**Six-axis arc-welding robot on a floor track**

**Who needs it**
- Fabricators of trailers, frames and long steel sections. Today they re-clamp long work or buy two robots to reach one seam.

**What it must do**
- Carry 7 kg at the flange, with the load's centre up to 150 mm ahead of it and 100 mm off its axis.
- Reach 1.8 m from the first axis to the wrist centre.
- Travel at least 2.8 m and work on both sides of the track, with a full turn at the base.
- Speeds, each axis alone: track 1 m/s; axes 1 to 3 150°/s; axes 4 and 5 360°/s; axis 6 450°/s.
- Keep the torch within 0.5 mm of the taught seam anywhere in reach.
- Wrist enters a gap 150 mm wide.
- 50 kg of customer equipment rides along.
- Air, 24 V and six signals at the forearm.

**Limits**
- Floor strip 1.2 m by 7 m for the track and all that travels on it, arm excluded.
- Whole machine under 1,200 kg, without cabinet.
- Two shifts, 20,000 hours before overhaul.
- Indoors, 5 to 45 °C, with spatter and grinding dust.

**Must fit**
- Tool flange to ISO 9409-1-40-4-M6.
- Our existing cabinet: seven 400 V servo drives, an RS-485 link for the arm's joint positions, one resolver input for the track, 24 V brake supply.
- ISO 10218-1: the arm holds when power fails, and has hard stops.

**Business**
- 150 a year.
- Works cost at most €40,000, without cabinet and torch.

**Our shop and suppliers**
- In house: fabrication, CNC machining, gear cutting, painting, electrical assembly. Regular suppliers: forging, moulding, extrusion, pressing, heat treatment, grinding, electronics, and foundries for iron and light metals by sand, gravity and pressure die.

**Design reasoning**

**Where the weight goes**

The hardest static case is the arm stretched level. The weight of everything past the elbow hangs on axis 2, and each kilogram there costs 9.81 × 0.855 = 8.4 Nm. So I first decide where the motors stand.

A motor at the elbow is the obvious layout for axis 3. With the gear train I want for axes 1 and 2, the 11 kg motor, the 5 kg output wheel and its two 1.15 kg bearings alone would put 150 Nm more on axis 2, before any iron case. A smaller train would get by, but it would be another set of gears to make. I put motor 3 at the shoulder instead and drive the elbow with a crank, a tie rod and a lever, both arms 150 mm long. The rod carries the forearm's moment straight to the crank, so axis 2 feels only weight at the elbow.

I estimate 39 kg for the upper arm and 54 kg for the lower arm. Axis 2 then holds (39 + 7) kg at 855 mm, 386 Nm; the lower arm at half its length at most, 226 Nm; and less than 40 Nm for the rod. That is about 650 Nm, low enough to do without a balancer. Axis 3 holds about 250 Nm even if the upper arm's mass sat halfway along the forearm. Axis 1 lifts nothing; it only accelerates.

The links are 855 mm, then 870 mm with a 150 mm rise, from a shoulder 100 mm ahead of axis 1. The elbow stops 20° short of straight, which gives 1,811 mm to the wrist centre.

**One gear train, three times**

Bought precision reducers would have less play, but 450 large ones a year sit badly with the cost aim. I use three spur stages, 17:68, 17:85 and 17:103, a ratio of 121, identical on axes 1 to 3. An 8 Nm motor gives 8 × 121 × 0.91 = 880 Nm, and 150°/s needs 3,030 rpm of its 3,300. The last mesh carries 880 / 0.129 = 6.8 kN on a 30 mm face, about 1,040 MPa on the flanks, so the gears are case-hardened 16MnCr5.

Play is the price. The three meshes add 1.3, 0.4 and 0.1 arcmin at the output, 1.8 in all. To hold even that, the pinion shafts' seats are bored in case and cover from the same two dowels, and each pinion shaft is picked by tooth thickness. Only the motor is shifted into mesh. The arm's weight keeps axes 2 and 3 on one flank, except near the poses where they balance; axis 1 has no such help.

Base, frame and covers are sand-cast iron. At 150 a year, permanent moulds would not pay, and cores give the pear-shaped oil rooms that a weldment would need many seams for. The lower arm is ductile iron with 7 mm walls, stiffer than aluminium in the same outline. The upper arm is sand-cast A356, because its weight is paid for at axis 2.

Axis 1's large wheel stands still on a hollow neck, and the motor walks round it with the frame. The arm's cables pass through the neck in an acetal liner of 60 mm bore. For a full turn a fixed stop will not do: a 22 mm pin and a 20 mm dog at 228 mm radius take up 10.6°. So the pin tips on a pivot. It is also the part meant to bend in an overrun, and it can be renewed from outside.

**The elbow's one-sided load**

At the +65° end of axis 3's range the rod's lever shrinks to 150 × cos 65° = 63 mm. I limit the drive to 1,200 Nm, so the rod sees 19 kN. At the pin's 25 mm journal that is 19 kN × 9 mm / 1,534 mm³ = 111 MPa. All this torque enters through the right ear of the upper arm, so a back makes that ear up to 52 mm thick between lever and gear case.

**A wrist that fits between plates**

Motors in the wrist would be simple, but each is 60 mm square and 195 mm long. I set all three above the elbow, behind the upper arm's gear case. One turns the forearm tube; the other two drive coaxial shafts inside it, a 20 mm tube round a 10 mm bar. Two 3:45 hypoid pairs turn the corner and give 15:1 in one step. The wrist is 124 mm wide.

The tool's worst lever about axes 4 and 5 is 237 mm: 7 × 9.81 × 0.237 = 16 Nm, against 50 and 45 rated. Axis 6 needs 6.9 Nm of its 10.

**The track**

The blocks span 754 mm along the rail. With 3,135 mm of travel and 50 mm of buffer stroke at each end, that makes 3,989 mm, so a 4 m rail fits. The beams are 5.5 m aluminium extrusions; datum rib and T-slots come from the die, and only the seats and the rib's edges are ground. The same section in steel would add 237 kg and break the mass limit. A thin steel tube would not, but it would need machined strips for rails and rack.

The energy chain lies between the beams. Outside the anchors, its 214 mm trough would widen the track from 1,050 to 1,264 mm. Sheet hoods cover the rails.

An 8 Nm motor, a 20:1 gearbox and a 128 mm pinion give 8 × 20 × 0.9 / 0.064 = 2,250 N. The motor's rotor, 2.2 kg at 31 mm radius, counts for ½ × 2.2 × (31 × 20 / 64)² = 103 kg at the rack. With about 717 kg of carriage, arm and loads that makes 820 kg, accelerated at 2.7 m/s². At 1 m/s the motor turns at 2,984 rpm of its 3,000. At an end, 410 J of motion and 250 J of peak push would use up all that two M33 absorbers of 330 J each can take, and a hard stop has to hold without switches. So the absorbers are M45, of 680 J each, at the same 50 mm stroke because the rail has only 11 mm to spare. Their thread makes the end stops 80 mm wide, which just fits under the hoods.

The carriage is laser-cut S235, welded first and then milled on the block seats, so weld distortion is cut away. Two 45 mm square tubes carry the equipment deck. With 50 kg at its front edge, one tube alone would see 285 Nm / 6,130 mm³ = 46 MPa.

**Cables, building and service**

Two harnesses leave the base's rear panel, each with a free loop in the base for the twist of axis 1. One feeds motors 1 to 3. The other climbs inside the lower arm and loops behind the elbow to the wrist motors and a terminal box beside the forearm. Both unplug at both ends.

The track is anchored and railed first, then the carriage goes on. The axis 1 train enters the frame from below, the sump is closed and the base is screwed to the neck. Lower arm, crank, shoulder trains and motors follow. The arm is lifted onto a dowel and a diamond pin, and the upper arm, built aside, is hung on its shaft. The tie rod and the wrist follow, then the torch holder, the harnesses and the rear panel. Shoulder motors come off from outside, and the sump and both shoulder cases have drain plugs. Each motor takes its brake with it, so what motors 2 and 3 hold is secured first, one axis at a time. For motor 2 the lower arm leans forward and the upper arm hangs from a crane, by a sling round its barrel that takes at most 650 / 0.855 = 760 N; brake 3 keeps the forearm's angle. For motor 3 the lower arm stands upright and the forearm is driven down onto the elbow's buffer, where its own weight keeps it; with the lower arm far forward it would swing off. The motor is unscrewed only when its brake's release button no longer lets anything sink.

**Against the brief**

- Payload: met on drive torque, holding 650 Nm of 880 on axis 2 and 6.9 of 10 on axis 6. Reach: met, 1,811 mm for 1,800. Travel: met, 3,135 mm for 2,800. Full turn and both sides of the track: met, ±180°.
- Speeds: met for each axis alone; motors 4 to 6 then turn at 2,520, 2,700 and 2,970 rpm of their 4,500. They do not add up: motor 3 sets the forearm's angle to the floor, so axes 2 and 3 cannot both run at 150°/s in the same direction. Axes 5 and 6 together can ask motor 6 for about 4,900 rpm, more than its 4,500.
- Seam within 0.5 mm: missed. When the load on axis 1 reverses, 1.8 arcmin is 0.95 mm at the wrist centre at full reach, and more at the torch; the target holds only within about 950 mm of axis 1, before other errors. Programs should approach from one side. The figure also assumes flanks ground after hardening, which must be bought in. Each output wheel must get a thin second one, sprung against it to close the last mesh. That leaves 0.5 arcmin, 0.26 mm at the wrist centre; springs, a longer pinion and deeper gear cases have to be worked out, and the error at the torch, with the wrist's own play, measured.
- Wrist gap: met, 124 mm for 150. Equipment: met for the deck's tubes, 46 MPa of the 235 at which S235 yields, with the load at the front edge; the 3 mm deck sheet between them is to be tested. Forearm services: met, an 8 mm air hose, 24 V and six signals end at the terminal box. Flange: met, four M6 on a 40 mm circle.
- Floor strip: met, 1.05 by 6.02 m of 1.2 by 7, counting the deck's overhang in front and the chain's bend behind.
- Mass: met, about 1,000 kg estimated of 1,200.
- 20,000 hours: not met at the elbow, the rest to be tested. Under 700 Nm I estimate that the right elbow bearing tilts by 7 to 17 arcmin, where about 4 is harmless. A self-aligning roller bearing must replace it; its larger seat and how the pair is then set have to be worked out.
- Spatter, dust and temperature: to be tested.
- Cabinet: met; the seven motors are 400 V with 24 V brakes. A board in the base reads the arm's six resolvers and reports over RS-485; the track's resolver goes straight to the cabinet.
- ISO 10218-1: every motor has a spring-applied brake, and the track and axes 1 to 3 have hard stops; conformity is to be tested. That the arm holds without power isn't shown yet: brake 2 needs 650 / 121 = 5.4 Nm, and the brakes' holding torques must still be specified. Also to be tested are the track's absorbers with the drive still pushing at its peak, the rubber stop blocks, and the tie rod after a full-speed run into its pad.
- Cost: not costed; bought parts, castings and shop hours have to be added up against the €40,000 before release. The shared train, sand castings, extruded beams and welded carriage serve it.

The model does not have the sprung wheels and the new elbow bearing yet. Both hold up its release, because accuracy and life hang on them.

design.py (build123d, millimetres) builds the pieces and their assembly, and ends with product, the parts list, where each made piece names the folder of its shop programs. Its other words: bodies: what moves as one, the first standing still; joins: how the copies of a body hold; joints: a tree, each at 0 in the pose drawn; stops: copies that meet at the end of a range; loops: pins that close a linkage; couples: gears, screws, belts and cables; followers: pushed along until they touch; order: each copy with the way it comes from, and how far; show: about six seconds of the product at work; stands: false if it is held, hung or bolted down; mounted: what a wall, door or bench holds; pushed: stays until it is moved on; bends: pressed aside as the other moves; yearly: how many are made in a year; spec: the ratings, loads, sizes and flows of such a product; drives: what moves each axis; tools: tool points with their payload; harnesses: wires and cables with their ends, holds and runs, cut to length. Part 1 of 6:

FILE: design.py
"""Six-axis welding arm of 1.8 m reach and 7 kg payload, with a parallel-rod elbow, on a floor track."""
import math
from contextlib import contextmanager
from functools import cache, wraps
from types import SimpleNamespace

from build123d import *


def polar(radius, angle, about=(0, 0)):
    return (about[0] + radius * math.cos(math.radians(angle)), about[1] + radius * math.sin(math.radians(angle)))


def ring_of(count, diameter, start=0, about=(0, 0)):
    return [polar(diameter / 2, start + 360 * k / count, about) for k in range(count)]


def heading(a, b):
    return math.degrees(math.atan2(b[1] - a[1], b[0] - a[0]))


def centres(stage):
    """Centre distance of a spur stage (module, pinion teeth, wheel teeth)."""
    return stage[0] * (stage[1] + stage[2]) / 2


def idler_place(a, to_a, b, to_b):
    """The point at these distances from a and b, left of the way from a to b."""
    span = math.dist(a, b)
    return polar(to_a, heading(a, b) + math.degrees(math.acos((to_a**2 + span**2 - to_b**2) / (2 * to_a * span))), a)


# ---- Skeleton. The arm faces -y and +x is its left. Heights are above the base face unless they say floor.
BASE_FACE = 340  # above the floor
SHOULDER_Y, SHOULDER_Z = -100, 615
LOWER_ARM, ELBOW_RISE, FOREARM, FLANGE_OUT = 855, 150, 870, 65
CRANK = 150

# ---- Shop sizes
STOCK = 3  # on cast faces that are machined
DRAFT = 1.5
PRESS = 0.04  # a made shaft over its made bore
PITCH = {3: 0.5, 4: 0.7, 5: 0.8, 6: 1, 8: 1.25, 10: 1.5, 12: 1.75, 16: 2}
CLEAR = {3: 3.4, 4: 4.5, 5: 5.5, 6: 6.6, 8: 9, 10: 11, 12: 13.5, 16: 18.5}
# By module: what a ground tooth is thinner than half its pitch; a mesh has twice that play. Of the last mesh's 0.05, run-out takes 0.012 at the tightest point,
# and gears 20 K warmer than their case 0.025. Axes 1 to 3 have 1.8 arcmin in all; the arm's weight keeps axes 2 and 3 on one flank
THINNING = {2.5: 0.025, 2: 0.02, 1.5: 0.02, 1.25: 0.02, 1: 0.015, 0.8: 0.015}
PLAY = 0.05  # a spigot under its register
SLIP = 0.03  # a seat that is pushed together by hand
CLOSE_SLIP = 0.008  # g5, a ground journal that is pushed into its bearing
WARM_PRESS = 0.05  # P6, round a large bearing in aluminium: it still grips when 45 K warmer
LIGHT_PRESS = 0.012  # k5, under the thin rings of the large ball bearings
EDGE_BREAK = 0.5  # on cut edges that a hand meets
DIAMOND_LAND = 1.2  # with it a diamond pin of 8 takes up 0.1 each way toward its round partner, and one of 4 takes up 0.05


def journal(d):
    """A shaft seat for a bearing ring of that bore, with its interference."""
    return round(d + (0.008 if d <= 18 else 0.012 if d <= 50 else 0.02 if d <= 80 else 0.04), 3)


def housed(d):
    """A bore for a bearing ring of that outside diameter, with its interference."""
    return round(2 * d - journal(d), 3)


# ---- Track, heights above the floor
TRACK_FRONT, TRACK_LENGTH = -2240, 5500
TIE_Y = [-2130 + 480 * k for k in range(12)]
TIE_LENGTH, TIE_WIDTH, TIE_THICK, SHIM = 1030, 70, 15, 5
TIE_TOP = SHIM + TIE_THICK
ANCHOR_X, BEAM_BOLT_X = 480, (299, 415)
BEAM_IN, BEAM_OUT, BEAM_TOP, BEAM_FOOT = 310, 400, 100, 8
RAIL_X, RAIL_FRONT, RAIL_LENGTH, RAIL_HEIGHT = 359, -2040, 4000, 22  # size 25 of ISO 12090-1
RAIL_SCREW_Y = range(20, RAIL_LENGTH, 60)
BLOCK_Y, BLOCK_HEIGHT, BLOCK_THREAD, BLOCK_HOLES = (-245, 425), 40, 8, ring_of(4, 35 * math.sqrt(2), 45)
RACK_MODULE, RACK_TEETH, RACK_SIZE, RACK_FRONT, RACK_X, RACK_SCREW_X = 2, 522, 24, -1180, 310, 324  # the pinion stays in mesh through the shock absorbers' stroke
RACK_SCREW_Y = range(75, 3280, 125)
DATUM_RIB, DATUM_RIB_HEIGHT, BEAM_STOCK = (RACK_X + RACK_SIZE - RACK_MODULE, RAIL_X - 11.5), 4, 0.3  # rack and rail lie against its machined sides
TRACK_PINION_TEETH, TRACK_RATIO = 64, 20
DRIVE_AT = (RACK_X - RACK_MODULE * TRACK_PINION_TEETH / 2, 590)
SECTION = TRACK_LENGTH / 2  # covers and trough come in two lengths
HOOD_TOP, HOOD_IN, HOOD_SCREW_Z, HOOD_SCREW_Y = 186, 313, 62, (-1200, 0, 1200)
HOOD_SLOT = 1  # the middle screw places a hood; the outer ones have so much more room each way, under their heads
TROUGH_X, TROUGH_WIDTH, TROUGH_HEIGHT = -20, 214, 112
TROUGH_SCREW_Y = (-1265, 175, 1135)
CHAIN_WIDTH, CHAIN_HEIGHT, CHAIN_BEND, CHAIN_BEND_Y = 180, 50, 195, 2480
CHAIN_FIXED_Y, CHAIN_MOVING_Y = 290, 610
CHAIN_CLAMP_AT, DECK_CLAMP_AT = [(TROUGH_X, y - 20) for y in (CHAIN_FIXED_Y, CHAIN_MOVING_Y)], (234, 298)
TRAVEL = (-1700, 1435)
# The chain's upper run comes down 0.7 m behind its moving end; ahead of the lower run it glides on two bars, over the clamp and the leads
GLIDE_Y, GLIDE_WIDTH, GLIDE_X, GLIDE_RAMP, GLIDE_SCREW_Y = (-500, 255), 30, (-82, 82), 30, (-380, -100, 180)
CABLE_EXIT_Y, CABLE_EXIT_WIDTH = (-60, 140), 60  # through the trough's floor into the cabinet's duct
END_STOP, END_STOP_WIDTH, END_STOP_BOLTS = 75, 80, [(x, y) for x in (-31, 31) for y in (-27, 27)]  # the bolts pass beside the shock absorber's thread
BUFFER_THREAD, BUFFER_BODY, BUFFER_REACH, BUFFER_NUT = 45, 120, 135, 9.5
# Each switch meets its flag some 17 mm before the buffers, and stays over it through their stroke
SENSOR_X, SENSOR_REACH, SENSOR_GAP = -268, 44, 3
SENSOR_AT, FLAG_TIES, FLAG_SHEET, FLAG_SCREWS = [(SENSOR_X, 0), (SENSOR_X, 635)], (1, 9), 5, (-9, 9)
TRACK_EARTH_AT = (SENSOR_X + FLAG_SCREWS[1], TIE_Y[5])

# ---- Carriage, heights above the floor
CARRIAGE_Z, PLATE = BEAM_TOP + BLOCK_HEIGHT, 20
CARRIAGE_TOP = CARRIAGE_Z + PLATE
PLATE_STOCK = 2  # milled off the seats of the blocks and the robot after welding
CARRIAGE_HALF, CARRIAGE_Y = 386, (-345, 670)
END_STOP_Y = [edge + end + way * BUFFER_REACH for edge, end, way in zip(CARRIAGE_Y, TRAVEL, (-1, 1))]
BUFFER_RISE = CARRIAGE_Z + PLATE / 2 - BEAM_TOP - 4  # leaves the end stop a wall over the thread
PEDESTAL_HALF, PEDESTAL_WALL = (245, 235), 10
PEDESTAL_HEIGHT = BASE_FACE - PLATE - CARRIAGE_TOP
TOP_HALF, TOP_Y = 297, (-308, 345)
TONGUE_HALF, TONGUE_END = 220, 425  # shuts the base's hump from below
TUBE, TUBE_WALL, DECK_FRONT, TUBE_REAR, DECK_SHEET = 45, 3, -898, 322, 3
DECK_Z = BASE_FACE - PLATE
DECK_HOLES = [(-201, -704, 14), (-41, -704, 14), (-201, -858, 14), (-41, -858, 14), (-221, -685, 9), (-21, -685, 9),
              (-221, -877, 9), (-21, -877, 9), (90, -832, 11), (196, -570, 9)]
EYES = [(side * 268, y) for side in (1, -1) for y in (-280, 318)]
GUARD_X, GUARD_Y, GUARD_HEIGHT, GUARD_FOOT = (-235, 25), (-566, -372), 105, 28
GUARD_SCREWS = [(x, y) for x in (GUARD_X[0] + 12, GUARD_X[1] - 12) for y in (GUARD_Y[0] - 17, GUARD_Y[1] + 17)]
JUNCTION_AT, JUNCTION_SIZE = (-105, -481), (240, 160, 90)
JUNCTION_SCREWS = [(JUNCTION_AT[0] + side * 100, JUNCTION_AT[1]) for side in (1, -1)]
GEARBOX_HEIGHT, GEARBOX_FLANGE, GEARBOX_SCREWS = 80, 12, [(x, y) for x in (-56, 56) for y in (-70, 70)]

# ---- Base
BASE_BOLTS, LUG_TOP = [(0, -280), (260, 210), (-260, 210)], 48  # M16x70, as the heads stand on top of the lugs
BASE_DOWELS = [(272, 170), (-272, 170)]  # a round dowel and a diamond pin
BASE_SCREWS, BASE_HOLES, BASE_PLUG = [(185, 168), (-185, 168)], [(81, 178), (126, 156)], (-222, -28)
# Mastering: for axis 1 a gauge stands in two reamed holes of the base, and its pin enters the frame's lug. For the others a level
# is zeroed on the base's milled pad, and read on the lower arm's pad, on the forearm tube and on the dowelled tool flange
GAUGE_HOLES, GAUGE_PIN, LEVEL_PAD = [(x, y) for x in (175, -175) for y in (-27, 17)], (187, -5), (134, 8)
DRUM = [(0, -3, 257), (150, 215, 60), (-150, 215, 60)]
DRUM_HEIGHT, BASE_WALL, BASE_BOSS = 138, 10, 160
HUMP_HALF, HUMP_TOP, BASE_REAR, PANEL_LEAN = 216, 180, 420, 20
# The rear panel, with its sockets, boards and battery
PANEL = Plane((0, BASE_REAR - 92 * math.tan(math.radians(PANEL_LEAN)), 92), (-1, 0, 0), (0, *polar(1, PANEL_LEAN)))
PANEL_SIZE, PANEL_OPENING, PANEL_SHEET = (384, 160), (340, 116), 5
GASKET, PANEL_STANDOFF = 6, 4  # foam, squeezed by a third onto steel sleeves
PANEL_SCREWS = [(x, y) for x in (-170, 0, 170) for y in (-70, 70)]
POWER_SOCKET, SIGNAL_SOCKET, USER_SOCKET, AIR_PORT = (-14, -20), (-82, -22), (-128, -22), (-140, 30)
SOCKET_CUTOUT, SOCKET_SCREWS = (65, 35), [(x, y) for x in (-41.5, 41.5) for y in (-16, 16)]  # EN 175301-801 size 10B
BRAKE_BOARD_AT, BRAKE_BOARD_SIZE, BUTTON_PITCH, LAMP_AT = (100, 26), (124, 50), 16, (53, 2)
MEASURING_BOARD_AT, MEASURING_BOARD_SIZE = (98, -28), (130, 52)
BOARD_THICK, BOARD_CORNER, BOARD_GAP = 1.6, 2, 8
BATTERY_AT, EARTH_STUD = (-70, 30), (5, 38)
# Earth screws: on a boss inside the base's sill, under the rear opening; on its right lug and in the top plate behind it, for a strap
BASE_EARTH_AT, BASE_EARTH_Z, LUG_EARTH_AT, CARRIAGE_EARTH_AT = (78, 378), 20, (-284, 226), (-245, 288)
TOOTHED_WASHER = {5: (5.3, 10, 0.6), 6: (6.4, 11, 0.7)}  # DIN 6798 A, pressed flat
BASE_CLAMP_AT, BASE_CLAMP_Z = [(-25, 140), (25, 140)], 80
CABLE_GROOVE = [(262, 20), (233, 250)]  # for the deck's cable under the left lug
STOP_PIN_Y, STOP_PIN_PIVOT, STOP_PIN_TOP, STOP_PIN_D, BOOT_SEAT = -228, 88, 216, 22, 143
# In an overrun the pin is the part that gives, and is renewed: it bends over its socket's edge at 23 to 30 kN, and takes the stretched arm's 350 J
# and the drive's push in 20 mm, 5 degrees. A steel dog in the frame's wall meets it, and bears that force with 280 MPa, its boss with 140
STOP_PIVOT_D, DOG_D, DOG_SOCKET, DOG_LENGTH, DOG_BLADE = 10, 36, 60, 40, (20, 20)  # the blade: thickness, length

# ---- The gear train that axes 1, 2 and 3 share. z runs along the axis toward the motor, x toward the motor
FIRST, SECOND, THIRD = (1.25, 17, 68), (1.5, 17, 85), (2.5, 17, 103)
MOTOR_AT = (253, 0)
SECOND_AT = polar(centres(THIRD), -9)
FIRST_AT = idler_place(SECOND_AT, centres(SECOND), MOTOR_AT, centres(FIRST))
# The pinion shafts' seats are bored in case and cover from the same two dowels. The centres are measured, and each pinion shaft is picked
# from classes of tooth thickness, 0.01 apart. Only the motor is shifted: it is pushed into its mesh and screwed down
SECOND_SEAT, FIRST_SEAT, MOTOR_SHIFT = (47, 15), (35, 11), 0.3  # seats: diameter and width of the bearing
END_FLOAT = 0.3  # of the first shaft between its roller bearings
CASE = [(0, 0, 168), (*MOTOR_AT, 88)]
CASE_ROOM = [(0, 0, 139), (*MOTOR_AT, 65)]
CASE_SCREWS = [polar(152, a) for a in (79, 113, 146, 180, -146, -113, -79)] + [(121, -119), (222, -89), (330, 0), (222, 89), (121, 119)]
CASE_DOWELS = [polar(152, -103), (172, 104)]  # a round dowel places the cover, and a diamond pin clocks it
CASE_HUB, CASE_BACK, CASE_FLOOR, CASE_SPLIT, CASE_CEILING, HUB_CORE = 112, 135, 146, 198, 209, 117
INNER_BEARING, OUTER_BEARING, COVER_TAIL, COVER_TOP, COVER_SEAT, MOTOR_FACE = 128, 222, 232, 268, 218, 240
SHAFT_END, WHEEL_SEAT, WHEEL_WEB = 101, 168, 10
FIRST_BEARING, SECOND_BEARING = 156, 138
WHEEL_SCREWS, WHEEL_DOWEL = ring_of(6, 130), [polar(65, 30)]  # a spigot centres the output wheel, and a diamond pin clocks it
HUB_SCREWS, HUB_DOWEL_ANGLES = ring_of(8, 76, 22.5), (0, 135, 225)
HUB_DOWELS = [polar(38, a) for a in HUB_DOWEL_ANGLES]  # diamond pins, each relieved along its radius
DRIVER_ANGLES, DRIVER_HOLE = (90, 270), 12  # through the left shaft and cheek a key reaches each crank screw, as the crank is turned
PRELOAD_SHIM = 1  # nominal; each pair of tapered bearings is measured, and its shim chosen for 0.05 of preload
MOTOR_SIDE, MOTOR_LENGTH, MOTOR_PILOT, MOTOR_FLANGE, MOTOR_SCREWS = 118, 178, 110, 12, ring_of(4, 130, 45)  # IEC 60072 FF130
# A motor's hollow nose: diameter, length, bore for the pinion's shank, cross pin and its distance from the flange. At the peak torques a main pinion's
# shank bends with 40 MPa (1640 N, 14 from the mouth), and the roll pinion's with 57 (450 N, 34 from it)
MOTOR_NOSE, WRIST_MOTOR_NOSE = (30, 50, 18, 4, 22), (20, 14, 14, 3, 6)
OIL_PLUG, DRAIN_PLUG, COVER_BOSS, CAP_D = (-5, 118), (275, -15), (-22, -107), 164
SHOULDER_LEAN = 24  # of the motors behind the plumb line through axis 2
ARM_SCREWS, ARM_DOWELS = ring_of(8, 76, 22.5 + SHOULDER_LEAN), [polar(38, a + SHOULDER_LEAN - 90) for a in HUB_DOWEL_ANGLES]
WAIST_TURN, WAIST_LIFT = 49, 104  # the train of axis 1 in the frame
DOG_AT = polar(-STOP_PIN_Y, 90 - WAIST_TURN)
SUMP_SPLIT, SUMP_PLATE, SUMP_HUB, HUB_NOTCHES, NECK_BEARING, NECK_END = 136, 12, 60, 20, 78, 50
NECK_SCREWS, NECK_DOWEL, NECK_BORE, NECK_SPIGOT, SHAFT_SPIGOT = ring_of(10, 100), [polar(50, 18)], 70, 126, 96
# Axis 1 is filled to 26 under the filler's seat, 5 up its upper bearings. Its 5.2 l of oil grow by 0.2 l in 60 K, into a ring-shaped bay in the ceiling
# with 0.35 l of air over the level; channels lead that air, and the bearings', to a breather valve in the filler
AIR_BAY, AIR_BAY_TOP = (84, 135), 223
FILLER_PLUG, FILLER_SEAT, VENT_TOP, VENT_ANGLE = (160, 70), 240, 227, 24
VENT_WAY = [FIRST_AT, SECOND_AT, FILLER_PLUG, polar(76, VENT_ANGLE)]
# Axis 2 is filled by volume, two thirds full, and axis 3 to its plug, which lies lower; both are drained under their motors
DRAIN = Plane((0, *polar(MOTOR_AT[0], SHOULDER_LEAN - 90, (SHOULDER_Y, SHOULDER_Z))), (1, 0, 0), (0, *polar(1, 240))).offset(CASE[1][2])
DRAINS = [(184, 0), (-184, 0)]

# ---- Frame. Apron rows: height, half width, y of the corners, y of the middle, corner radius
APRON = [(237, 170, -152, -186, 30), (310, 169, -158, -192, 28), (396, 166, -188, -220, 20), (550, 158, -250, -268, 8)]
NOTCH_HALF, NOTCH_Z, LIFTING_EYE = 90, 396, (53, 739)
APRON_WALL = 13
POST_AT, POST_TOP, POST_LEAN, POST_SHEET, FRAME_CLAMP_AT = (48, 104), 356, 20, 5, (-48, 112)

# ---- Lower arm, from axis 2. Rows: height, half width, front, rear
ARM_ROWS = [(20, 82, -139, 5), (200, 81, -138, 5), (430, 79, -128, 5), (625, 77, -116, 5), (697, 73, -96, 5), (722, 62, -86, -3), (835, 56, -36, 0)]
ARM_WALL, FORK_HALF, ARM_LEFT, ARM_RIGHT, ARM_HEAD = 7, 65, 105, -100, 58
HEAD_Y, HEAD_R = -6, 36  # the head stands ahead of the elbow shaft, so that its back clears the tie rod while the buffer gives
ARM_RANGE, ARM_LUG = (-100, 110), (96, 136)  # the lug's edges, in degrees from the rear, meet the frame's dampers at the ends of the range
DAMPER_X, DAMPER_RADII, DAMPER_LENGTH, DAMPER_PINS = (107, 132), (92, 152), 66, [(106, 12), (138, 12)]
CHEEK_HOLES = [polar(121, pair + side * 4.5) for pair in (146, 172, 198) for side in (-1, 1)]  # for stops that narrow the range, which are an option
LEDGE_Z, BUFFER_THICK, BUFFER_SCREW_Y, ROD_PAD_Z = 640, 25, -98, 635
# The buffer's nose overhangs its ledge. At the end of the range the upper arm's lug meets it flat, between these depths below the elbow
ELBOW_RANGE, BUFFER_NOSE, BUFFER_BACK, LEDGE_FRONT, LUG_DROP = (-60, 65), -154, -112, -134, (182, 213)
CABLE_X, ARM_CLAMP_Z, GROMMET_AT = 40, 290, (30, 786)
LARGE_CLAMP, CLAMP_BORE, BOX_CLAMP, DECK_CLAMP = 29, 22, 13, 7  # bores of the cable clamps

# ---- Tie rod, from its lower eye. Rows: height, front, rear
ROD_ROWS = [(0, -17, 19), (115, -15, 21), (250, -35, -1), (595, -36, -3), (690, -13, 20), (742, -22, 20), (777, -62, 20), (799, -62, 20), (812, -18, 20), (855, -18, 20)]  # the lower ramp is set to clear the crank
ROD_HALF, ROD_EYE, ROD_LEVER_X = 20, 32, -24
# The rod's 19 kN at most bend a pin with 110 MPa and press the aluminium lever with 50; a bolt draws each pin's collar onto its lever
ROD_PIN_D, CRANK_BACK, LEVER_SEAT, LEVER_BACK = 32, -61, -93, -108

# ---- Upper arm, from axis 3. Gears are placed across x and z from the forearm's centre line, and along -y
EAR_IN, EAR_OUT, EAR_BOSS, EAR_HUB, ELBOW_BEARING = 78, 102, 115, 61, 71
EAR = [(-282, 136, 6), (-214, 78, 30), (-110, -42, 60), (43, -42, 41), (43, 42, 41), (-84, 40, 14), (-92, 136, 6)]
# All of axis 3's torque passes the right ear, beside the tie rod's pull: 700 Nm stress it with 35 MPa, and with 65 at the ends of the range.
# For that a back on its outer side runs from the lever to the gear case
EAR_BACK = [(-212, 85, 30), (-108, -41, 58), (130, -32, 10), (130, 32, 10), (20, 43, 100), (-73, 43, 32), (-73, 170, 10), (-130, 170, 10)]
EAR_BACK_X = -130
# Ribs on that ear's inner face: along its front edge, round its inner corner, and out from its hub
EAR_RIB = 9
EAR_RIBS = [[(-258, 116, 3), (-213.5, 78.5, 30), (-110, -41.5, 60), (-15, -41.5, 3), (-15, -29, 3), (-104, -29, 48), (-205, 88, 18), (-250, 126, 3)],
            [(-74, 100, 3), (-74, 42, 32), (-15, 42, 3), (-15, 29, 3), (-87, 29, 45), (-87, 100, 3)], [(-84, -38, 3), (-30, -18, 3), (-35, -6, 3), (-89, -26, 3)]]
EAR_BOSSES = {1: EAR_BOSS, -1: 131}
NOSE, BARREL_D, NOSE_D, GEAR_CASE_FRONT, GEAR_FLOOR, GEAR_SPLIT, WRIST_MOTOR_FACE = 320, 132, 142, 140, 131, 72, 58
FRONT_BEARING, REAR_BEARING, TUBE_START, TUBE_END, FOREARM_D, FOREARM_BORE = 268, 128, NOSE, 750, 110, 88
# Axis 4 runs in two angular contact bearings, back to back. The roll wheel bottoms on the spindle's end, and its shim is chosen to push
# the rear inner ring 0.02 past no play, 1.2 kN. The seal runs on the spindle's hardened and ground flange
SPINDLE_END, SPINDLE_FLANGE = 123, TUBE_START - 18
ROLL_FIRST, ROLL_SECOND, TILT_STAGE, TURN_STAGE = (0.8, 17, 102), (1, 17, 119), (1, 28, 84), (1, 36, 76)
WRIST_MOTOR_TURNS = (90, -30, 210)
WRIST_MOTOR_AT = [polar(centres(TILT_STAGE), a) for a in WRIST_MOTOR_TURNS]
COUNTER_AT = idler_place((0, 0), centres(ROLL_SECOND), WRIST_MOTOR_AT[0], centres(ROLL_FIRST))
GEAR_CASE = [(0, 4, 92), (*COUNTER_AT, 59), (-64, -50, 28), (64, -50, 28)]
GEAR_ROOM = [(0, 0, 70), (*COUNTER_AT, 47), (*WRIST_MOTOR_AT[2], 25), (0, 0, 66), (*WRIST_MOTOR_AT[1], 22)]
GEAR_CASE_SCREWS = [(56, 64), (-42, 101), (-98, 36), (-76, -62), (76, -62), (82, 18)]
GEAR_CASE_DOWELS = [(72, 43), (-90, 4)]  # a round dowel and a diamond pin
WRIST_MOTOR_SIDE, WRIST_MOTOR_LENGTH, WRIST_MOTOR_PILOT, WRIST_MOTOR_SCREWS = 60, 195, 50, ring_of(4, 70, 45)
TUBE_SCREWS, ROLL_WHEEL_SCREWS = ring_of(8, 99), ring_of(6, 49)
LOOP_CLAMP_AT, BOX_CLAMP_AT, LOOP_BRACKET_SCREWS = (36, 56), (-22, -156), [(26, -65), (46, -65)]
LOOP_SHEET, CASE_BELLY = 6, 78
USER_BOX_AT, USER_BOX_SIZE, BOX_SHEET = (-107, -324, 110), (84, 110, 40), 5
TILT_WHEEL_Z, TURN_WHEEL_Z, COUNTER_WHEEL_Z, ROLL_WHEEL_Z = 91, 75, 102, 112
# Each drive shaft is located by its rear bearing alone, as the aluminium round it grows more than it does. The tilt shaft's front bearing slides
# in the carrier, with room behind it; the turn shaft's bearing is tight in the motor plate, which is warmed to go over it
CARRIER_FLOAT, PLATE_PRESS = 0.5, 0.025

# ---- Wrist, from its centre
WRIST_BACK, CHEEK_R, CHEEK_OUT, WRIST_SPLIT, WRIST_BORE, SLOT = FOREARM - TUBE_END, 54, 61, -43, 88, 22
WRIST_COVER_RIM = 6 - WRIST_SPLIT  # its screws' seat
WRIST_ROWS = [(20, 47, 36, 16), (62, 50, 39, 26), (96, 54, 52, 50)]  # y, half width, half height, corner radius
SIDE_STAGE, HYPOID, BEVEL = (1, 31, 31), (0.9, 3, 45), (2, 16, 20)  # the hypoid's module is along its pinion
BEVEL_FACE, BEVEL_HEXAGON = 8, 12  # each gear is pressed onto a hexagon, which bears 85 MPa at most
HYPOID_X, HYPOID_TIP, HYPOID_TEETH, HYPOID_RING, NEEDLE_BEARING = 29, 6.25, (27, 42), (29.5, 40.5), 46
HYPOID_LEAD = math.pi * HYPOID[0] * HYPOID[1]
BRIDGE, DRUM_MOUTH, FLANGE_BEARING = (14.5, 31), 22, 28
# The wrist's bore steps down to the left seal, and again to the bridge, so that neither touches a seat on its way in. A dowel takes the bridge's slot before its press begins
BRIDGE_SEAL_D, BRIDGE_D, BRIDGE_FACE, BRIDGE_DOWEL = 86, 85, BRIDGE[0] + 8, (25.5, 40.8)  # the dowel: x, and the radius of its tip
HYPOID_DROP = math.sqrt(centres(SIDE_STAGE) ** 2 - HYPOID_X**2)
HYPOID_BEARING, HYPOID_BEARING_END, WRIST_FLOOR, TURN_GEAR_Y, TILT_GEAR_Y, SIDE_KEY_Y = 70, 85.9, 92, 97, 109, 93
WRIST_SCREWS = [polar(49.5, a) for a in (55, 125, 235, 305)]
WRIST_DOWEL = [(0, 50)]
WRIST_COVER_SCREWS = ring_of(6, 98, 30)
TILT_WHEEL_SCREWS, TILT_WHEEL_DOWELS, WRIST_PLUG = ring_of(4, 42, 45), [(21, 0)], (108, 18)  # a spigot centres each hypoid wheel, and a diamond pin clocks it
# The shims behind the cover's and the cheek's bearing set the preload. The one under each hypoid wheel sets its backlash alone, by 1.2 arcmin for 0.01:
# it is ground to what the measured seats leave of the mounting distance that is marked on the lapped pair
WRIST_SHIM, HYPOID_SEAT, HYPOID_BORE, HYPOID_SCREW_SEAT, COVER_BEARING = 0.5, 37, 30, 40, (45, 57)
# A threaded ring clamps each pinion's outer ring all round, and a screw on a thick washer its inner ring with 9 kN, against a thrust of 4 kN at most
RETAINER_THREAD, RETAINER_PITCH, RETAINER, SIDE_WASHER = 34, 1.5, 7, 4
FLANGE_SCREWS, FLANGE_DOWEL = ring_of(4, 40, 45), [(20, 0)]  # ISO 9409-1-40-4-M6


# ======== Modelling helpers
_made, _open, _chips = {}, [], []


def piece(make):
    """Builds a piece once, and keeps the list of its machined features for its programs."""
    @cache
    @wraps(make)
    def built(*sizes):
        _open.clear()
        part = make(*sizes)
        _made[make.__name__, sizes] = list(_open)
        return part
    return built


def features(make, *sizes):
    make(*sizes)
    return _made[make.__name__, sizes]


def feature(kind, **sizes):
    _open.append(SimpleNamespace(kind=kind, **sizes))


def top(z):
    return Plane.XY.offset(z), 1


def under(z):
    return Plane.XY.offset(z), -1


def left(x):
    return Plane.YZ.offset(x), 1


def right(x):
    return Plane.YZ.offset(x), -1


def front(y):
    return Plane.XZ.offset(-y), 1


def rear(y):
    return Plane.XZ.offset(-y), -1


def spot(face, point=(0, 0)):
    """A plane at a point of a face (plane, side), with z pointing out of the metal."""
    plane, side = face
    return Plane(plane.from_local_coords((*point[:2], 0)), plane.x_dir, plane.z_dir * side)


def rounded(corners):
    """The discs (x, y, r) of a polygon (x, y, corner radius); r is negative in hollow corners."""
    if sum(a[0] * b[1] - b[0] * a[1] for a, b in zip(corners, corners[1:] + corners[:1])) < 0:
        corners = corners[::-1]
    discs = []
    for a, (x, y, r), c in zip(corners[-1:] + corners, corners, corners[1:] + corners[:1]):
        turn = (heading((x, y), c) - heading(a, (x, y)) + 180) % 360 - 180
        r = math.copysign(r, turn)
        discs.append((*polar(r / math.cos(math.radians(turn / 2)), heading(a, (x, y)) + 90 + turn / 2, (x, y)), r))
    return discs


def oblong(x0, x1, y0, y1, r):
    return [(x1 - r, y0 + r, r), (x1 - r, y1 - r, r), (x0 + r, y1 - r, r), (x0 + r, y0 + r, r)]


def centred(width, height, r, at=(0, 0)):
    return oblong(at[0] - width / 2, at[0] + width / 2, at[1] - height / 2, at[1] + height / 2, r)


def inset(discs, by):
    return [(x, y, r - by) for x, y, r in discs]


def belt(discs):
    """An outline laid counter-clockwise round discs: (start, middle, end, radius, sweep) of its arc on each."""
    ways = [heading(a, b) - math.degrees(math.asin((b[2] - a[2]) / math.dist(a[:2], b[:2]))) for a, b in zip(discs, discs[1:] + discs[:1])]
    arcs = []
    for (x, y, r), come, go in zip(discs, ways[-1:] + ways, ways):
        sweep = (go - come) % 360 if r > 0 else -((come - go) % 360)
        arcs.append((*(polar(r, come - 90 + sweep * t, (x, y)) for t in (0, 0.5, 1)), r, sweep))
    return arcs


def outline(plane, discs):
    if len(discs) == 1:
        return plane * Pos(*discs[0][:2]) * Face(Wire.make_circle(discs[0][2]))
    arcs, edges = belt(discs), []
    for arc, after in zip(arcs, arcs[1:] + arcs[:1]):
        edges += [Edge.make_three_point_arc(*arc[:3]), Edge.make_line(arc[2], after[0])]
    return plane * Face(Wire(edges))


def lofted(plane, rows, ruled=True):
    """A solid through outlines: rows of (height over the plane, discs)."""
    return Solid.make_loft([outline(plane.offset(h), discs).outer_wire() for h, discs in rows], ruled)


def prism(plane, discs, start, end):
    return Solid.extrude(outline(plane.offset(start), discs), plane.z_dir * (end - start))


def eased(solid, plane, height, r):
    """The solid with the edges at that height rounded."""
    return solid.fillet(r, [e for e in solid.edges() if all(abs(plane.to_local_coords(e @ t).Z - height) < 1e-3 for t in (0, 0.5, 1))])


def pad(plane, discs, start, end, r=0, draft=DRAFT):
    """A cast boss: the outline at start, drafted toward end, where its edge is rounded."""
    slim = abs(end - start) * math.tan(math.radians(draft))
    if len(discs) == 1:
        solid = Solid.make_cone(discs[0][2], discs[0][2] - slim, abs(end - start), spot((plane.offset(start), 1 if end > start else -1), discs[0]))
    else:
        solid = lofted(plane, [(start, discs), (end, inset(discs, slim))])
    return eased(solid, plane, end, r) if r else solid


def spun(points, plane=Plane.XY):
    """A solid of revolution about the plane's z, from (radius, z) or (radius, z, fillet) points."""
    section = Face(Wire.make_polygon([(p[0], 0, p[1]) for p in points]))
    for p in points:
        if len(p) == 3:
            section = section.fillet_2d(p[2], [section.vertices().sort_by_distance((p[0], 0, p[1]))[0]])
    return plane * Solid.revolve(section, 360, Axis.Z)


def rod(plane, d, start, end, at=(0, 0)):
    return prism(plane, [(*at, d / 2)], start, end)


def cut(*solids):
    if _chips:
        _chips[-1].extend(solids)
    else:
        add(list(solids), mode=Mode.SUBTRACT)


@contextmanager
def machining(casting):
    """Starts a piece from its casting; what the features that follow take away is cut from it at once."""
    add(casting)
    _chips.append([])
    yield
    cut(*_chips.pop())


def stepped(start, steps, side, edge):
    """(radius, z) points along steps of (diameter, up to z), each standing edge chamfered; side is 1 outside, -1 in a bore.
    A third number makes the step a cone that ends at that diameter."""
    points = []
    for k, (first, end, *cone) in enumerate(steps):
        for d, z, other, way in ((first, start, steps[k - 1][::2][-1] if k else None, 1), ((cone or [first])[0], end, steps[k + 1][0] if k + 1 < len(steps) else None, -1)):
            c = 0 if d == 0 or cone else edge if other is None else min(edge, side * (d - other) / 4)
            points += [(d / 2 - side * c, z), (d / 2, z + way * c)][::way] if c > 0 else [(d / 2, z)]
        start = end
    return list(dict.fromkeys(points))


def turned(start, outside, inside=(), edge=0.5):
    """A turned body along z from start: steps of (diameter, up to z) outside and in its bore."""
    inside = list(inside) or [(0, outside[-1][1])]
    add(spun(stepped(start, outside, 1, edge) + stepped(start, inside, -1, edge)[::-1]))
    feature("turn", start=start, outside=outside, inside=inside, edge=edge)


def drill_shape(d, depth):
    return [(0, 0), (d / 2, 0), (d / 2, -depth), (0, -depth - d / 2 * math.tan(math.radians(20)))]


def drilled(face, points, d, depth):
    cut(*[spun(drill_shape(d, depth), spot(face, p)) for p in points])
    feature("drill", face=face, points=points, d=d, depth=depth)


def reamed(face, points, d, depth, deeper=1, lead=0):
    pilot = drill_shape(d - 0.2, depth + deeper)
    mouth = [(d / 2 + lead, 0), (d / 2, -lead)] if lead else [(d / 2, 0)]
    cut(*[spun([(0, 0), *mouth, (d / 2, -depth), (d / 2 - 0.1, -depth), *pilot[2:]], spot(face, p)) for p in points])
    feature("ream", face=face, points=points, d=d, depth=depth, pilot=d - 0.2, pilot_depth=depth + deeper, lead=lead)


def tapped(face, points, d, depth, pitch=None):
    pitch = pitch or PITCH[d]
    core, deep = round(d - pitch + 0.01, 1), depth + 2 * pitch
    cut(*[spun([(0, 0), (d / 2, 0), (d / 2, -depth), (core / 2, -depth), *drill_shape(core, deep)[2:]], spot(face, p)) for p in points])
    feature("tap", face=face, points=points, d=d, depth=depth, pitch=pitch, pilot=core, pilot_depth=deep)


def threaded(face, at, d, depth, pitch):
    """A fine thread in a milled bore."""
    bored(face, at, d - pitch, depth + 1.6 * pitch, lead=0)
    cut(rod(spot(face, at), d, -depth, 0))
    feature("tap", face=face, points=[at], d=d, depth=depth, pitch=pitch, pilot=None)


def seated(face, points, d, height):
    """Spot faces or counterbores that end on the face, from that height above it."""
    cut(*[rod(spot(face, p), d, 0, height) for p in points])
    feature("seat", face=face, points=points, d=d, height=height)


def bored(face, at, d, depth, cored=0, lead=0.5):
    """A bore with a flat floor and a lead-in; cored is the diameter of the hole that is there before."""
    mouth = [(d / 2 + lead, 0), (d / 2, -lead)] if lead else [(d / 2, 0)]
    cut(spun([(0, 0), *mouth, (d / 2, -depth), (0, -depth)], spot(face, at)))
    feature("bore", face=face, at=at, d=d, depth=depth, cored=cored, lead=lead)


def faced(face, discs, height=STOCK):
    """Mills away what stands on the face inside the outline."""
    cut(prism(face[0], discs, 0, face[1] * (height + 0.5)))
    feature("face", face=face, discs=discs, height=height)


def pocketed(face, discs, depth):
    cut(prism(face[0], discs, 0, -face[1] * depth))
    feature("pocket", face=face, discs=discs, depth=depth)


def key_size(d):
    """DIN 6885 A for a shaft of d: width, height, depth in the shaft."""
    return next(size for most, size in ((10, (3, 3, 1.8)), (12, (4, 4, 2.5)), (17, (5, 5, 3)), (22, (6, 6, 3.5)), (30, (8, 7, 4)), (38, (10, 8, 5))) if d <= most)


def key_seat(d, middle, length):
    width, _, sunk = key_size(d)
    pocketed(left(d / 2 + 0.5), [(0, middle + way * (length - width) / 2, width / 2) for way in (-1, 1)], sunk + 0.5)


def keyway(d, start, end):
    width, height, sunk = key_size(d)
    reach = d / 2 + height - sunk + 0.2
    cut(Solid.make_box(reach, width, end - start, Plane((0, -width / 2, start))))
    feature("keyway", width=width, reach=reach, start=start, end=end)


def milled_hexagon(face, across, depth, blank):
    """Mills the end of a round of diameter blank to a hexagon."""
    discs = sized(ring_of(6, (across - 2) / math.cos(math.pi / 6)), 1)
    cut(rod(face[0], blank + 1, 0, -face[1] * depth).cut(prism(face[0], discs, 0, -face[1] * depth)))
    feature("hexagon", face=face, discs=discs, depth=depth)


def half_tooth(module, count, r):
    """Half the angle that a 20 degree involute tooth takes at radius r."""
    base = module * count / 2 * math.cos(math.radians(20))
    slant = math.acos(base / max(r, base))
    return math.degrees((math.pi / 2 - THINNING[module] / module) / count + math.tan(math.radians(20)) - math.radians(20) - math.tan(slant) + slant)


def tooth_gaps(module, count):
    """The ring that hobbing and flank grinding take from a blank, with a tooth on +x."""
    pitch = module * count / 2
    base, root, out = pitch * math.cos(math.radians(20)), pitch - 1.25 * module, pitch + 1.1 * module

    def half(r):
        return half_tooth(module, count, r)

    low, edges = max(root, base), []
    arcs = [[low + share * (out - low) for share in arc] for arc in (((0, 0.12, 0.33), (0.33, 0.64, 1)) if count < 40 else ((0, 0.5, 1),))]
    for k in range(count):
        middle = 360 * k / count
        for side in (-1, 1):
            edges += [Edge.make_three_point_arc(*[polar(r, middle + side * half(r)) for r in radii]) for radii in arcs]
            if low > root:
                edges.append(Edge.make_line(*[polar(r, middle + side * half(r)) for r in (root, low)]))
        edges.append(Edge.make_line(polar(out, middle - half(out)), polar(out, middle + half(out))))
        edges.append(Edge.make_line(polar(root, middle + half(root)), polar(root, middle + 360 / count - half(root))))
    return Face(Wire.make_circle(out + module), [Wire(edges)])


def hobbed(module, count, start, end):
    cut(Solid.extrude(Pos(0, 0, start) * tooth_gaps(module, count), (0, 0, end - start)))
    feature("hob", module=module, teeth=count, start=start, end=end)


def tip(stage, member):
    """Outside diameter of a stage's pinion (1) or wheel (2)."""
    return stage[0] * (stage[member] + 2)


def plate(discs, thickness, holes=(), windows=(), z=0):
    """A flat blank that lies on z, with round holes (x, y, d) and windows."""
    add(prism(Plane.XY, discs, z, z + thickness))
    cut(*[prism(Plane.XY, opening, z, z + thickness) for opening in [[(x, y, d / 2)] for x, y, d in holes] + list(windows)])
    feature("plate", discs=discs, thickness=thickness, holes=holes, windows=windows, z=z)


def edges_broken(part, discs):
    """Breaks both edges of a flat piece's outline."""
    faces = part.faces().sort_by(Axis.Z)
    chamfer(faces[0].outer_wire().edges() + faces[-1].outer_wire().edges(), EDGE_BREAK)
    feature("break", discs=discs, bottom=faces[0].center().Z, top=faces[-1].center().Z)


def folded(path, thickness, length, holes=(), slots=(), broken=False):
    """Sheet folded along y, centred on y = 0. path: the (x, z) corners of one face, with the metal on its left;
    the inside radius is 1.5 thicknesses. holes: (leg, distance from that leg's first corner, y, d); slots have a pair of y.
    With broken, the edges of its two long rims are broken."""
    radius = 1.5 * thickness
    ways = [heading(a, b) for a, b in zip(path, path[1:])]
    turns = [(b - a + 180) % 360 - 180 for a, b in zip(ways, ways[1:])]
    other = [polar(thickness / math.cos(math.radians(t / 2)), w + 90 + t / 2, p) for p, w, t in zip(path, ways[:1] + ways, [0, *turns, 0])]
    section = Face(Wire.make_polygon(path + other[::-1]))
    for a, b, turn in zip(path[1:], other[1:], turns):
        for corner, r in ((a, radius + thickness * (turn > 0)), (b, radius + thickness * (turn < 0))):
            section = section.fillet_2d(r, [section.vertices().sort_by_distance((*corner, 0))[0]])
    if broken:
        section = section.chamfer_2d(EDGE_BREAK, EDGE_BREAK, [section.vertices().sort_by_distance((*side[k], 0))[0] for side in (path, other) for k in (0, -1)])
        feature("rims", rims=[(path[0], other[0], ways[0] + 180), (path[-1], other[-1], ways[-1])], length=length)
    add(Solid.extrude(Plane.XZ.offset(length / 2) * section, (0, length, 0)))
    for leg, along, y, d in holes:
        (x, z), (u, w) = polar(along, ways[leg], path[leg]), polar(1, ways[leg] + 90)
        cut(rod(Plane((x, y, z), z_dir=(u, 0, w)), d, 0, thickness))
    for leg, along, ends, d in slots:
        (x, z), (u, w) = polar(along, ways[leg], path[leg]), polar(1, ways[leg] + 90)
        cut(prism(Plane((x, 0, z), (0, 1, 0), (u, 0, w)), [(y, 0, d / 2) for y in ends], 0, thickness))
    feature("fold", path=path, thickness=thickness, radius=radius, length=length, holes=holes, slots=slots, ways=ways, turns=turns)


def sized(points, d):
    return [(*p, d) for p in points]


def about(centre, points):
    return [(centre[0] + x, centre[1] + y) for x, y in points]


def corner_holes(size, margin=4):
    return [(a * (size[0] / 2 - margin), b * (size[1] / 2 - margin)) for a in (-1, 1) for b in (-1, 1)]


# The three gear trains in the frame, and the gear planes of the upper arm
WAIST = Plane((0, 0, WAIST_LIFT), (*polar(1, WAIST_TURN), 0), (0, 0, 1))
SHOULDERS = [Plane((0, SHOULDER_Y, SHOULDER_Z), (0, *polar(1, SHOULDER_LEAN - 90)), (side, 0, 0)) for side in (1, -1)]
ROLL = Plane((0, 0, ELBOW_RISE), (1, 0, 0), (0, -1, 0))
# The seats of axis 2's dampers on the left gear case: x runs out from the axis, y from the abutment toward the lug, whose draft takes 1
DAMPER_SEATS = [(Plane((DAMPER_X[1], *polar(1 - DAMPER_LENGTH, edge + end + hand * 90, (SHOULDER_Y, SHOULDER_Z))), (0, *polar(1, edge + end)), (hand, 0, 0)), -hand)
                for edge, end, hand in zip(ARM_LUG, ARM_RANGE, (1, -1))]


# ======== Castings
@cache
def base_skin():
    hump = [(200, -20, 5), (BASE_REAR + 20 * math.tan(math.radians(PANEL_LEAN)), -20, 5), (BASE_REAR - HUMP_TOP * math.tan(math.radians(PANEL_LEAN)), HUMP_TOP, 10), (290, HUMP_TOP, 30), (205, 128, 10)]
    with BuildPart() as skin:
        add(pad(Plane.XY, DRUM, -STOCK, DRUM_HEIGHT, 8, 2))
        add(spun([(0, 130), (236, 130), (236, 137), (132, 147), (128, 153), (112, 153), (110, 150), (101, 150), (100, BASE_BOSS + STOCK), (0, BASE_BOSS + STOCK)]))
        roof = prism(Plane.YZ, rounded(hump), -300, 300) & pad(Plane.XY, oblong(-HUMP_HALF, HUMP_HALF, 100, 500, 20), -STOCK, 200, 0, 2)
        roof = roof.solid()
        add(roof.fillet(7, [e for e in roof.edges() if abs(e.center().X) > 200 and e.center().Z > 0]))
        # bolt lugs with their gussets
        add(pad(Plane.XY, rounded([(-50, -304, 14), (50, -304, 14), (122, -236, 10), (0, -150, 10), (-122, -236, 10)]), -STOCK, LUG_TOP + 2, 4))
        for side in (1, -1):
            add(pad(Plane.XY, rounded([(side * 246, 10, 20), (side * 300, 165, 60), (side * 300, 242, 22), (side * 190, 242, 10), (side * 190, 10, 10)]), -STOCK, LUG_TOP + 2, 4))
            add(lofted(Plane.XY, [(z, rounded([(side * x0, y0, 4), (side * x1, y1, 4), (side * 190, y1 + 8, 4), (side * 190, y0, 4)]))
                                  for z, x0, y0, x1, y1 in ((44, 245, 20, 295, 172), (104, 222, 100, 226, 158))]))
            add(lofted(Plane.XY, [(z, rounded([(side * 36, y0, 3), (side * x0, y0, 3), (side * x1, -236, 3), (side * 36, -200, 3)]))
                                  for z, y0, x0, x1 in ((44, -300, 50, 116), (98, -257, 46, 58))]))
        add(pad(Plane.XY, oblong(-70, 70, STOP_PIN_Y - 12, STOP_PIN_Y + 34, 12), 120, BOOT_SEAT + STOCK, 0, 3))
        add(pad(Plane.XY, oblong(-45, 45, -262, STOP_PIN_Y, 5), 40, BOOT_SEAT + STOCK))
        add(pad(Plane.XY, centred(20, 64, 6, LEVEL_PAD), 135, 154 + STOCK, 0, 5))
        for at in BASE_SCREWS:
            add(pad(Plane.XY, [(*at, 12)], 130, 143, 2, 10))
    return skin.part


@cache
def base_room():
    """The hollow under the base, round its hub, ribs and the stop pin's socket."""
    bay = [(215, -30, 5), (BASE_REAR - 8, -30, 5), (BASE_REAR - 80, HUMP_TOP - BASE_WALL, 8), (293, HUMP_TOP - BASE_WALL, 20), (218, 122, 8)]
    with BuildPart() as room:
        add(pad(Plane.XY, inset(DRUM, BASE_WALL - 1), -30, DRUM_HEIGHT - 9, 8, 2))
        add(prism(Plane.YZ, rounded(bay), 16 - HUMP_HALF, HUMP_HALF - 16))
        cut(pad(Plane.XY, [(0, 0, 80)], 140, 122 - STOCK, 0, 8))
        cut(pad(Plane.XY, oblong(-46, 46, -280, STOP_PIN_Y + 34, 14), 140, 58, 8, 3))
        for angle in (15, 165, 230, 310):
            cut(pad(Plane.XY, [(*polar(r, angle), 6) for r in (74, 270)], 140, 92, 3, 2))
        cut(pad(Plane.XY, sized(BASE_CLAMP_AT, 12), 140, BASE_CLAMP_Z, 0, 3))
        cut(pad(Plane.XY, oblong(BASE_EARTH_AT[0] - 12, BASE_EARTH_AT[0] + 12, BASE_EARTH_AT[1] - 10, BASE_REAR, 8), -STOCK, BASE_EARTH_Z + 1.5))
        add(spun([(0, 100), (44, 100), (44, 118), (NECK_BORE / 2, 130, 12), (NECK_BORE / 2, BASE_BOSS + 30), (0, BASE_BOSS + 30)]))  # bell mouth for the cables
        add(prism(PANEL, centred(*PANEL_OPENING, 12), -30, 5))
    return room.part


@cache
def cast_base():
    with BuildPart() as casting:
        add(base_skin())
        cut(base_room())
    return casting.part

@piece
def make_base():
    with BuildPart() as base, machining(cast_base()):
        faced(under(0), oblong(-345, 345, -350, 470, 45))
        pocketed(under(0), sized(CABLE_GROOVE, 6.5), 10)
        reamed(under(0), BASE_DOWELS, 12, 16, 0.05)
        faced(under(122), [(0, 0, 66)])
        drilled((WAIST.offset(122 - WAIST_LIFT), -1), NECK_SCREWS, CLEAR[12], 42)
        faced(top(BASE_BOSS), [(0, 0, 135)])
        bored(top(BASE_BOSS), (0, 0), NECK_SPIGOT, BASE_BOSS - WAIST_LIFT - NECK_END, NECK_BORE, 1)
        reamed((WAIST.offset(NECK_END), 1), NECK_DOWEL, 8, 11)
        seated(top(LUG_TOP), BASE_BOLTS, 34, 4)
        drilled(top(LUG_TOP), BASE_BOLTS, CLEAR[16], LUG_TOP + 0.5)
        faced(top(BOOT_SEAT), oblong(-84, 84, -276, STOP_PIN_Y + 36, 12))
        pocketed(top(BOOT_SEAT), [(x, STOP_PIN_Y, STOP_PIN_D / 2 + 0.5) for x in (-11, 11)], 72)
        tapped(top(BOOT_SEAT), [(x, STOP_PIN_Y + 12) for x in (-54, 54)], 6, 16)
        reamed(front(-262), [(0, STOP_PIN_PIVOT)], STOP_PIVOT_D, 56, 0.05)
        tapped((PANEL, 1), PANEL_SCREWS, 6, 11)
        tapped(under(BASE_CLAMP_Z), BASE_CLAMP_AT, 6, 17)
        for at, z, seat in ((BASE_EARTH_AT, BASE_EARTH_Z, 18), (LUG_EARTH_AT, LUG_TOP, 26)):
            seated(top(z), [at], seat, 3)
            tapped(top(z), [at], 6, 13.5)
        pocketed(top(154 + STOCK), centred(30, 74, 8, LEVEL_PAD), STOCK)
        seated(top(141.5), GAUGE_HOLES, 16, 3)
        reamed(top(141.5), GAUGE_HOLES, 6, 7)
        tapped(top(143), BASE_SCREWS, 8, 17)
        tapped(top(141), BASE_HOLES, 6, 6)
        seated(top(137), [BASE_PLUG], 26, 3)
        tapped(top(137), [BASE_PLUG], 16, 13, 1.5)
    return base.part


def apron_outline(half, corner, middle, r):
    return rounded([(-half, corner, r), (0, middle, 380), (half, corner, r), (half, 60, 25), (-half, 60, 25)])


def gear_room(plane, mouth, floor):
    """The room of a gear train in its casting."""
    return pad(plane, inset(CASE_ROOM, -1), mouth, floor, 4, 1)


@cache
def cast_frame():
    sump, deck = WAIST_LIFT + SUMP_SPLIT - STOCK, WAIST_LIFT + COVER_TAIL
    notch = [(-NOTCH_HALF, NOTCH_Z, 12), (NOTCH_HALF, NOTCH_Z, 12), (152, 560, 2), (-152, 560, 2)]
    with BuildPart() as casting:
        add(lofted(Plane.XY, [(z, apron_outline(*row)) for z, *row in APRON]))
        cut(prism(Plane.XZ, rounded(notch), -100, 300))
        cut(lofted(Plane.XY, [(z, oblong(-half, half, y, 120, r)) for z, half, y, r in ((deck - 1, 112, -110, 50), (370, 128, -170, 50), (NOTCH_Z + 2, 136, -188, 50), (555, 139, -240, 20))]))
        inside = lofted(Plane.XY, [(z, inset(apron_outline(*row), APRON_WALL)) for z, *row in APRON[1:3]])
        cut(inside & rod(Plane.XY, 600, deck - 1, NOTCH_Z - APRON_WALL))
        add(pad(WAIST, CASE, SUMP_SPLIT - STOCK, COVER_TAIL, 12))
        add(pad(WAIST, [(*DOG_AT, 42), (80, 110, 25), (215, 65, 25)], SUMP_SPLIT - STOCK, SUMP_SPLIT + DOG_SOCKET + 16, 10))  # for the stop dog
        add(pad(WAIST, [(*FILLER_PLUG, 17)], COVER_TAIL - 5, FILLER_SEAT + STOCK, 0, 5))
        add(pad(WAIST, [(0, 0, 86)], COVER_TAIL - 5, 250, 5, 8))
        add(pad(WAIST, centred(MOTOR_SIDE + 4, MOTOR_SIDE + 4, 18, MOTOR_AT), COVER_TAIL - 15, MOTOR_FACE + STOCK))
        add(pad(Plane.XY, centred(58, 44, 8, POST_AT), deck - 5, POST_TOP, 0, 5))
        add(pad(Plane.XY, [(*FRAME_CLAMP_AT, 14)], deck - 5, POST_TOP + 14, 0, 5))
        for side, plane in zip((1, -1), SHOULDERS):
            cut(pad(plane, inset(CASE, -11), CASE_SPLIT + STOCK, 260, 0, -3))  # relief for the gear cover
            add(pad(plane, CASE, CASE_SPLIT + STOCK, CASE_BACK, 34))
            skirt = [(85, CASE_BACK, 4), (95, CASE_BACK + 1)] if side > 0 else [(84, 124, 5), (134, CASE_BACK + 1)]  # the left one lies inside, clear of the arm's lug
            add(spun([(0, CASE_HUB), (80, CASE_HUB, 4), *skirt, (0, CASE_BACK + 1)], plane))
            add(pad(plane, [(*SECOND_AT, 36)], CASE_BACK + 2, 128, 4, 20))
            add(pad(Plane.YZ, [(-60, 700, 30), (40, 670, 24), (*LIFTING_EYE, 30), (-60, 752, 24)], side * 194, side * 172, 4))
            cut(rod(Plane.YZ, 32, side * 160, side * 196, LIFTING_EYE))
            add(pad(Plane.YZ, centred(56, 26, 5, (-5, 256)), side * 150, side * 196, 3))  # mastering lug
        add(pad(Plane.YZ, [(-128, 540, 9), (-172, 440, 14)], -142, -118, 5, 8))  # rib
        cut(pad(SHOULDERS[1], [(162, -24, 5)], 127, 131, 0, 15))  # dimple
        for plane, side in DAMPER_SEATS:
            add(prism(plane, oblong(DAMPER_RADII[0] + 2, DAMPER_RADII[1] - 2, -10, 26, 4), 0, -side * 22))
            cut(prism(plane, oblong(DAMPER_RADII[0] - 1, DAMPER_RADII[1] + 1, 0, 30, 1), 0, side * 10))
            add(pad(plane, oblong(*DAMPER_RADII, -32, 0, 4), -side * 16, side * (DAMPER_X[1] - DAMPER_X[0]), 2, 0))  # abutment
        cut(gear_room(WAIST, SUMP_SPLIT - STOCK - 1, CASE_CEILING), rod(WAIST, HUB_CORE, 200, 260))
        bay = [(AIR_BAY[0] - 1, CASE_CEILING - 1), (AIR_BAY[1] + 0.5, CASE_CEILING - 1), (AIR_BAY[1], AIR_BAY_TOP, 4), (AIR_BAY[0], AIR_BAY_TOP, 4)]
        cut(spun(bay, WAIST).cut(pad(WAIST, [(*SECOND_AT, 37)], AIR_BAY_TOP + 1, CASE_CEILING - 2)))
        for ends in zip(VENT_WAY, VENT_WAY[1:]):
            cut(pad(WAIST, sized(ends, 6), CASE_CEILING - 1, VENT_TOP, 0, 3))
        for plane, foot in zip(SHOULDERS, (134, 82)):
            hub = spun([(0, CASE_FLOOR - 1), (foot, CASE_FLOOR - 1), (80.5, 153), (0, 153)], plane)
            bosses = [hub, pad(plane, [(*SECOND_AT, 33)], CASE_FLOOR - 1, 153, 0, 10), pad(plane, [(*FIRST_AT, 27)], CASE_FLOOR - 1, 165, 0, 6)]
            cut(gear_room(plane, CASE_SPLIT + STOCK + 1, CASE_FLOOR).cut(*bosses), rod(plane, HUB_CORE, CASE_HUB - 1, 160))
    return casting.part


def motor_seat(face):
    faced(face, centred(MOTOR_SIDE + 14, MOTOR_SIDE + 14, 20, MOTOR_AT))
    bored(face, MOTOR_AT, MOTOR_PILOT + 5.4, 1.5, lead=0)  # squeezes a 2 mm O-ring by a quarter
    bored((face[0].offset(-1.5), 1), MOTOR_AT, MOTOR_PILOT + 2 * MOTOR_SHIFT, 2.5, lead=0)
    tapped(face, about(MOTOR_AT, MOTOR_SCREWS), 8, 15)
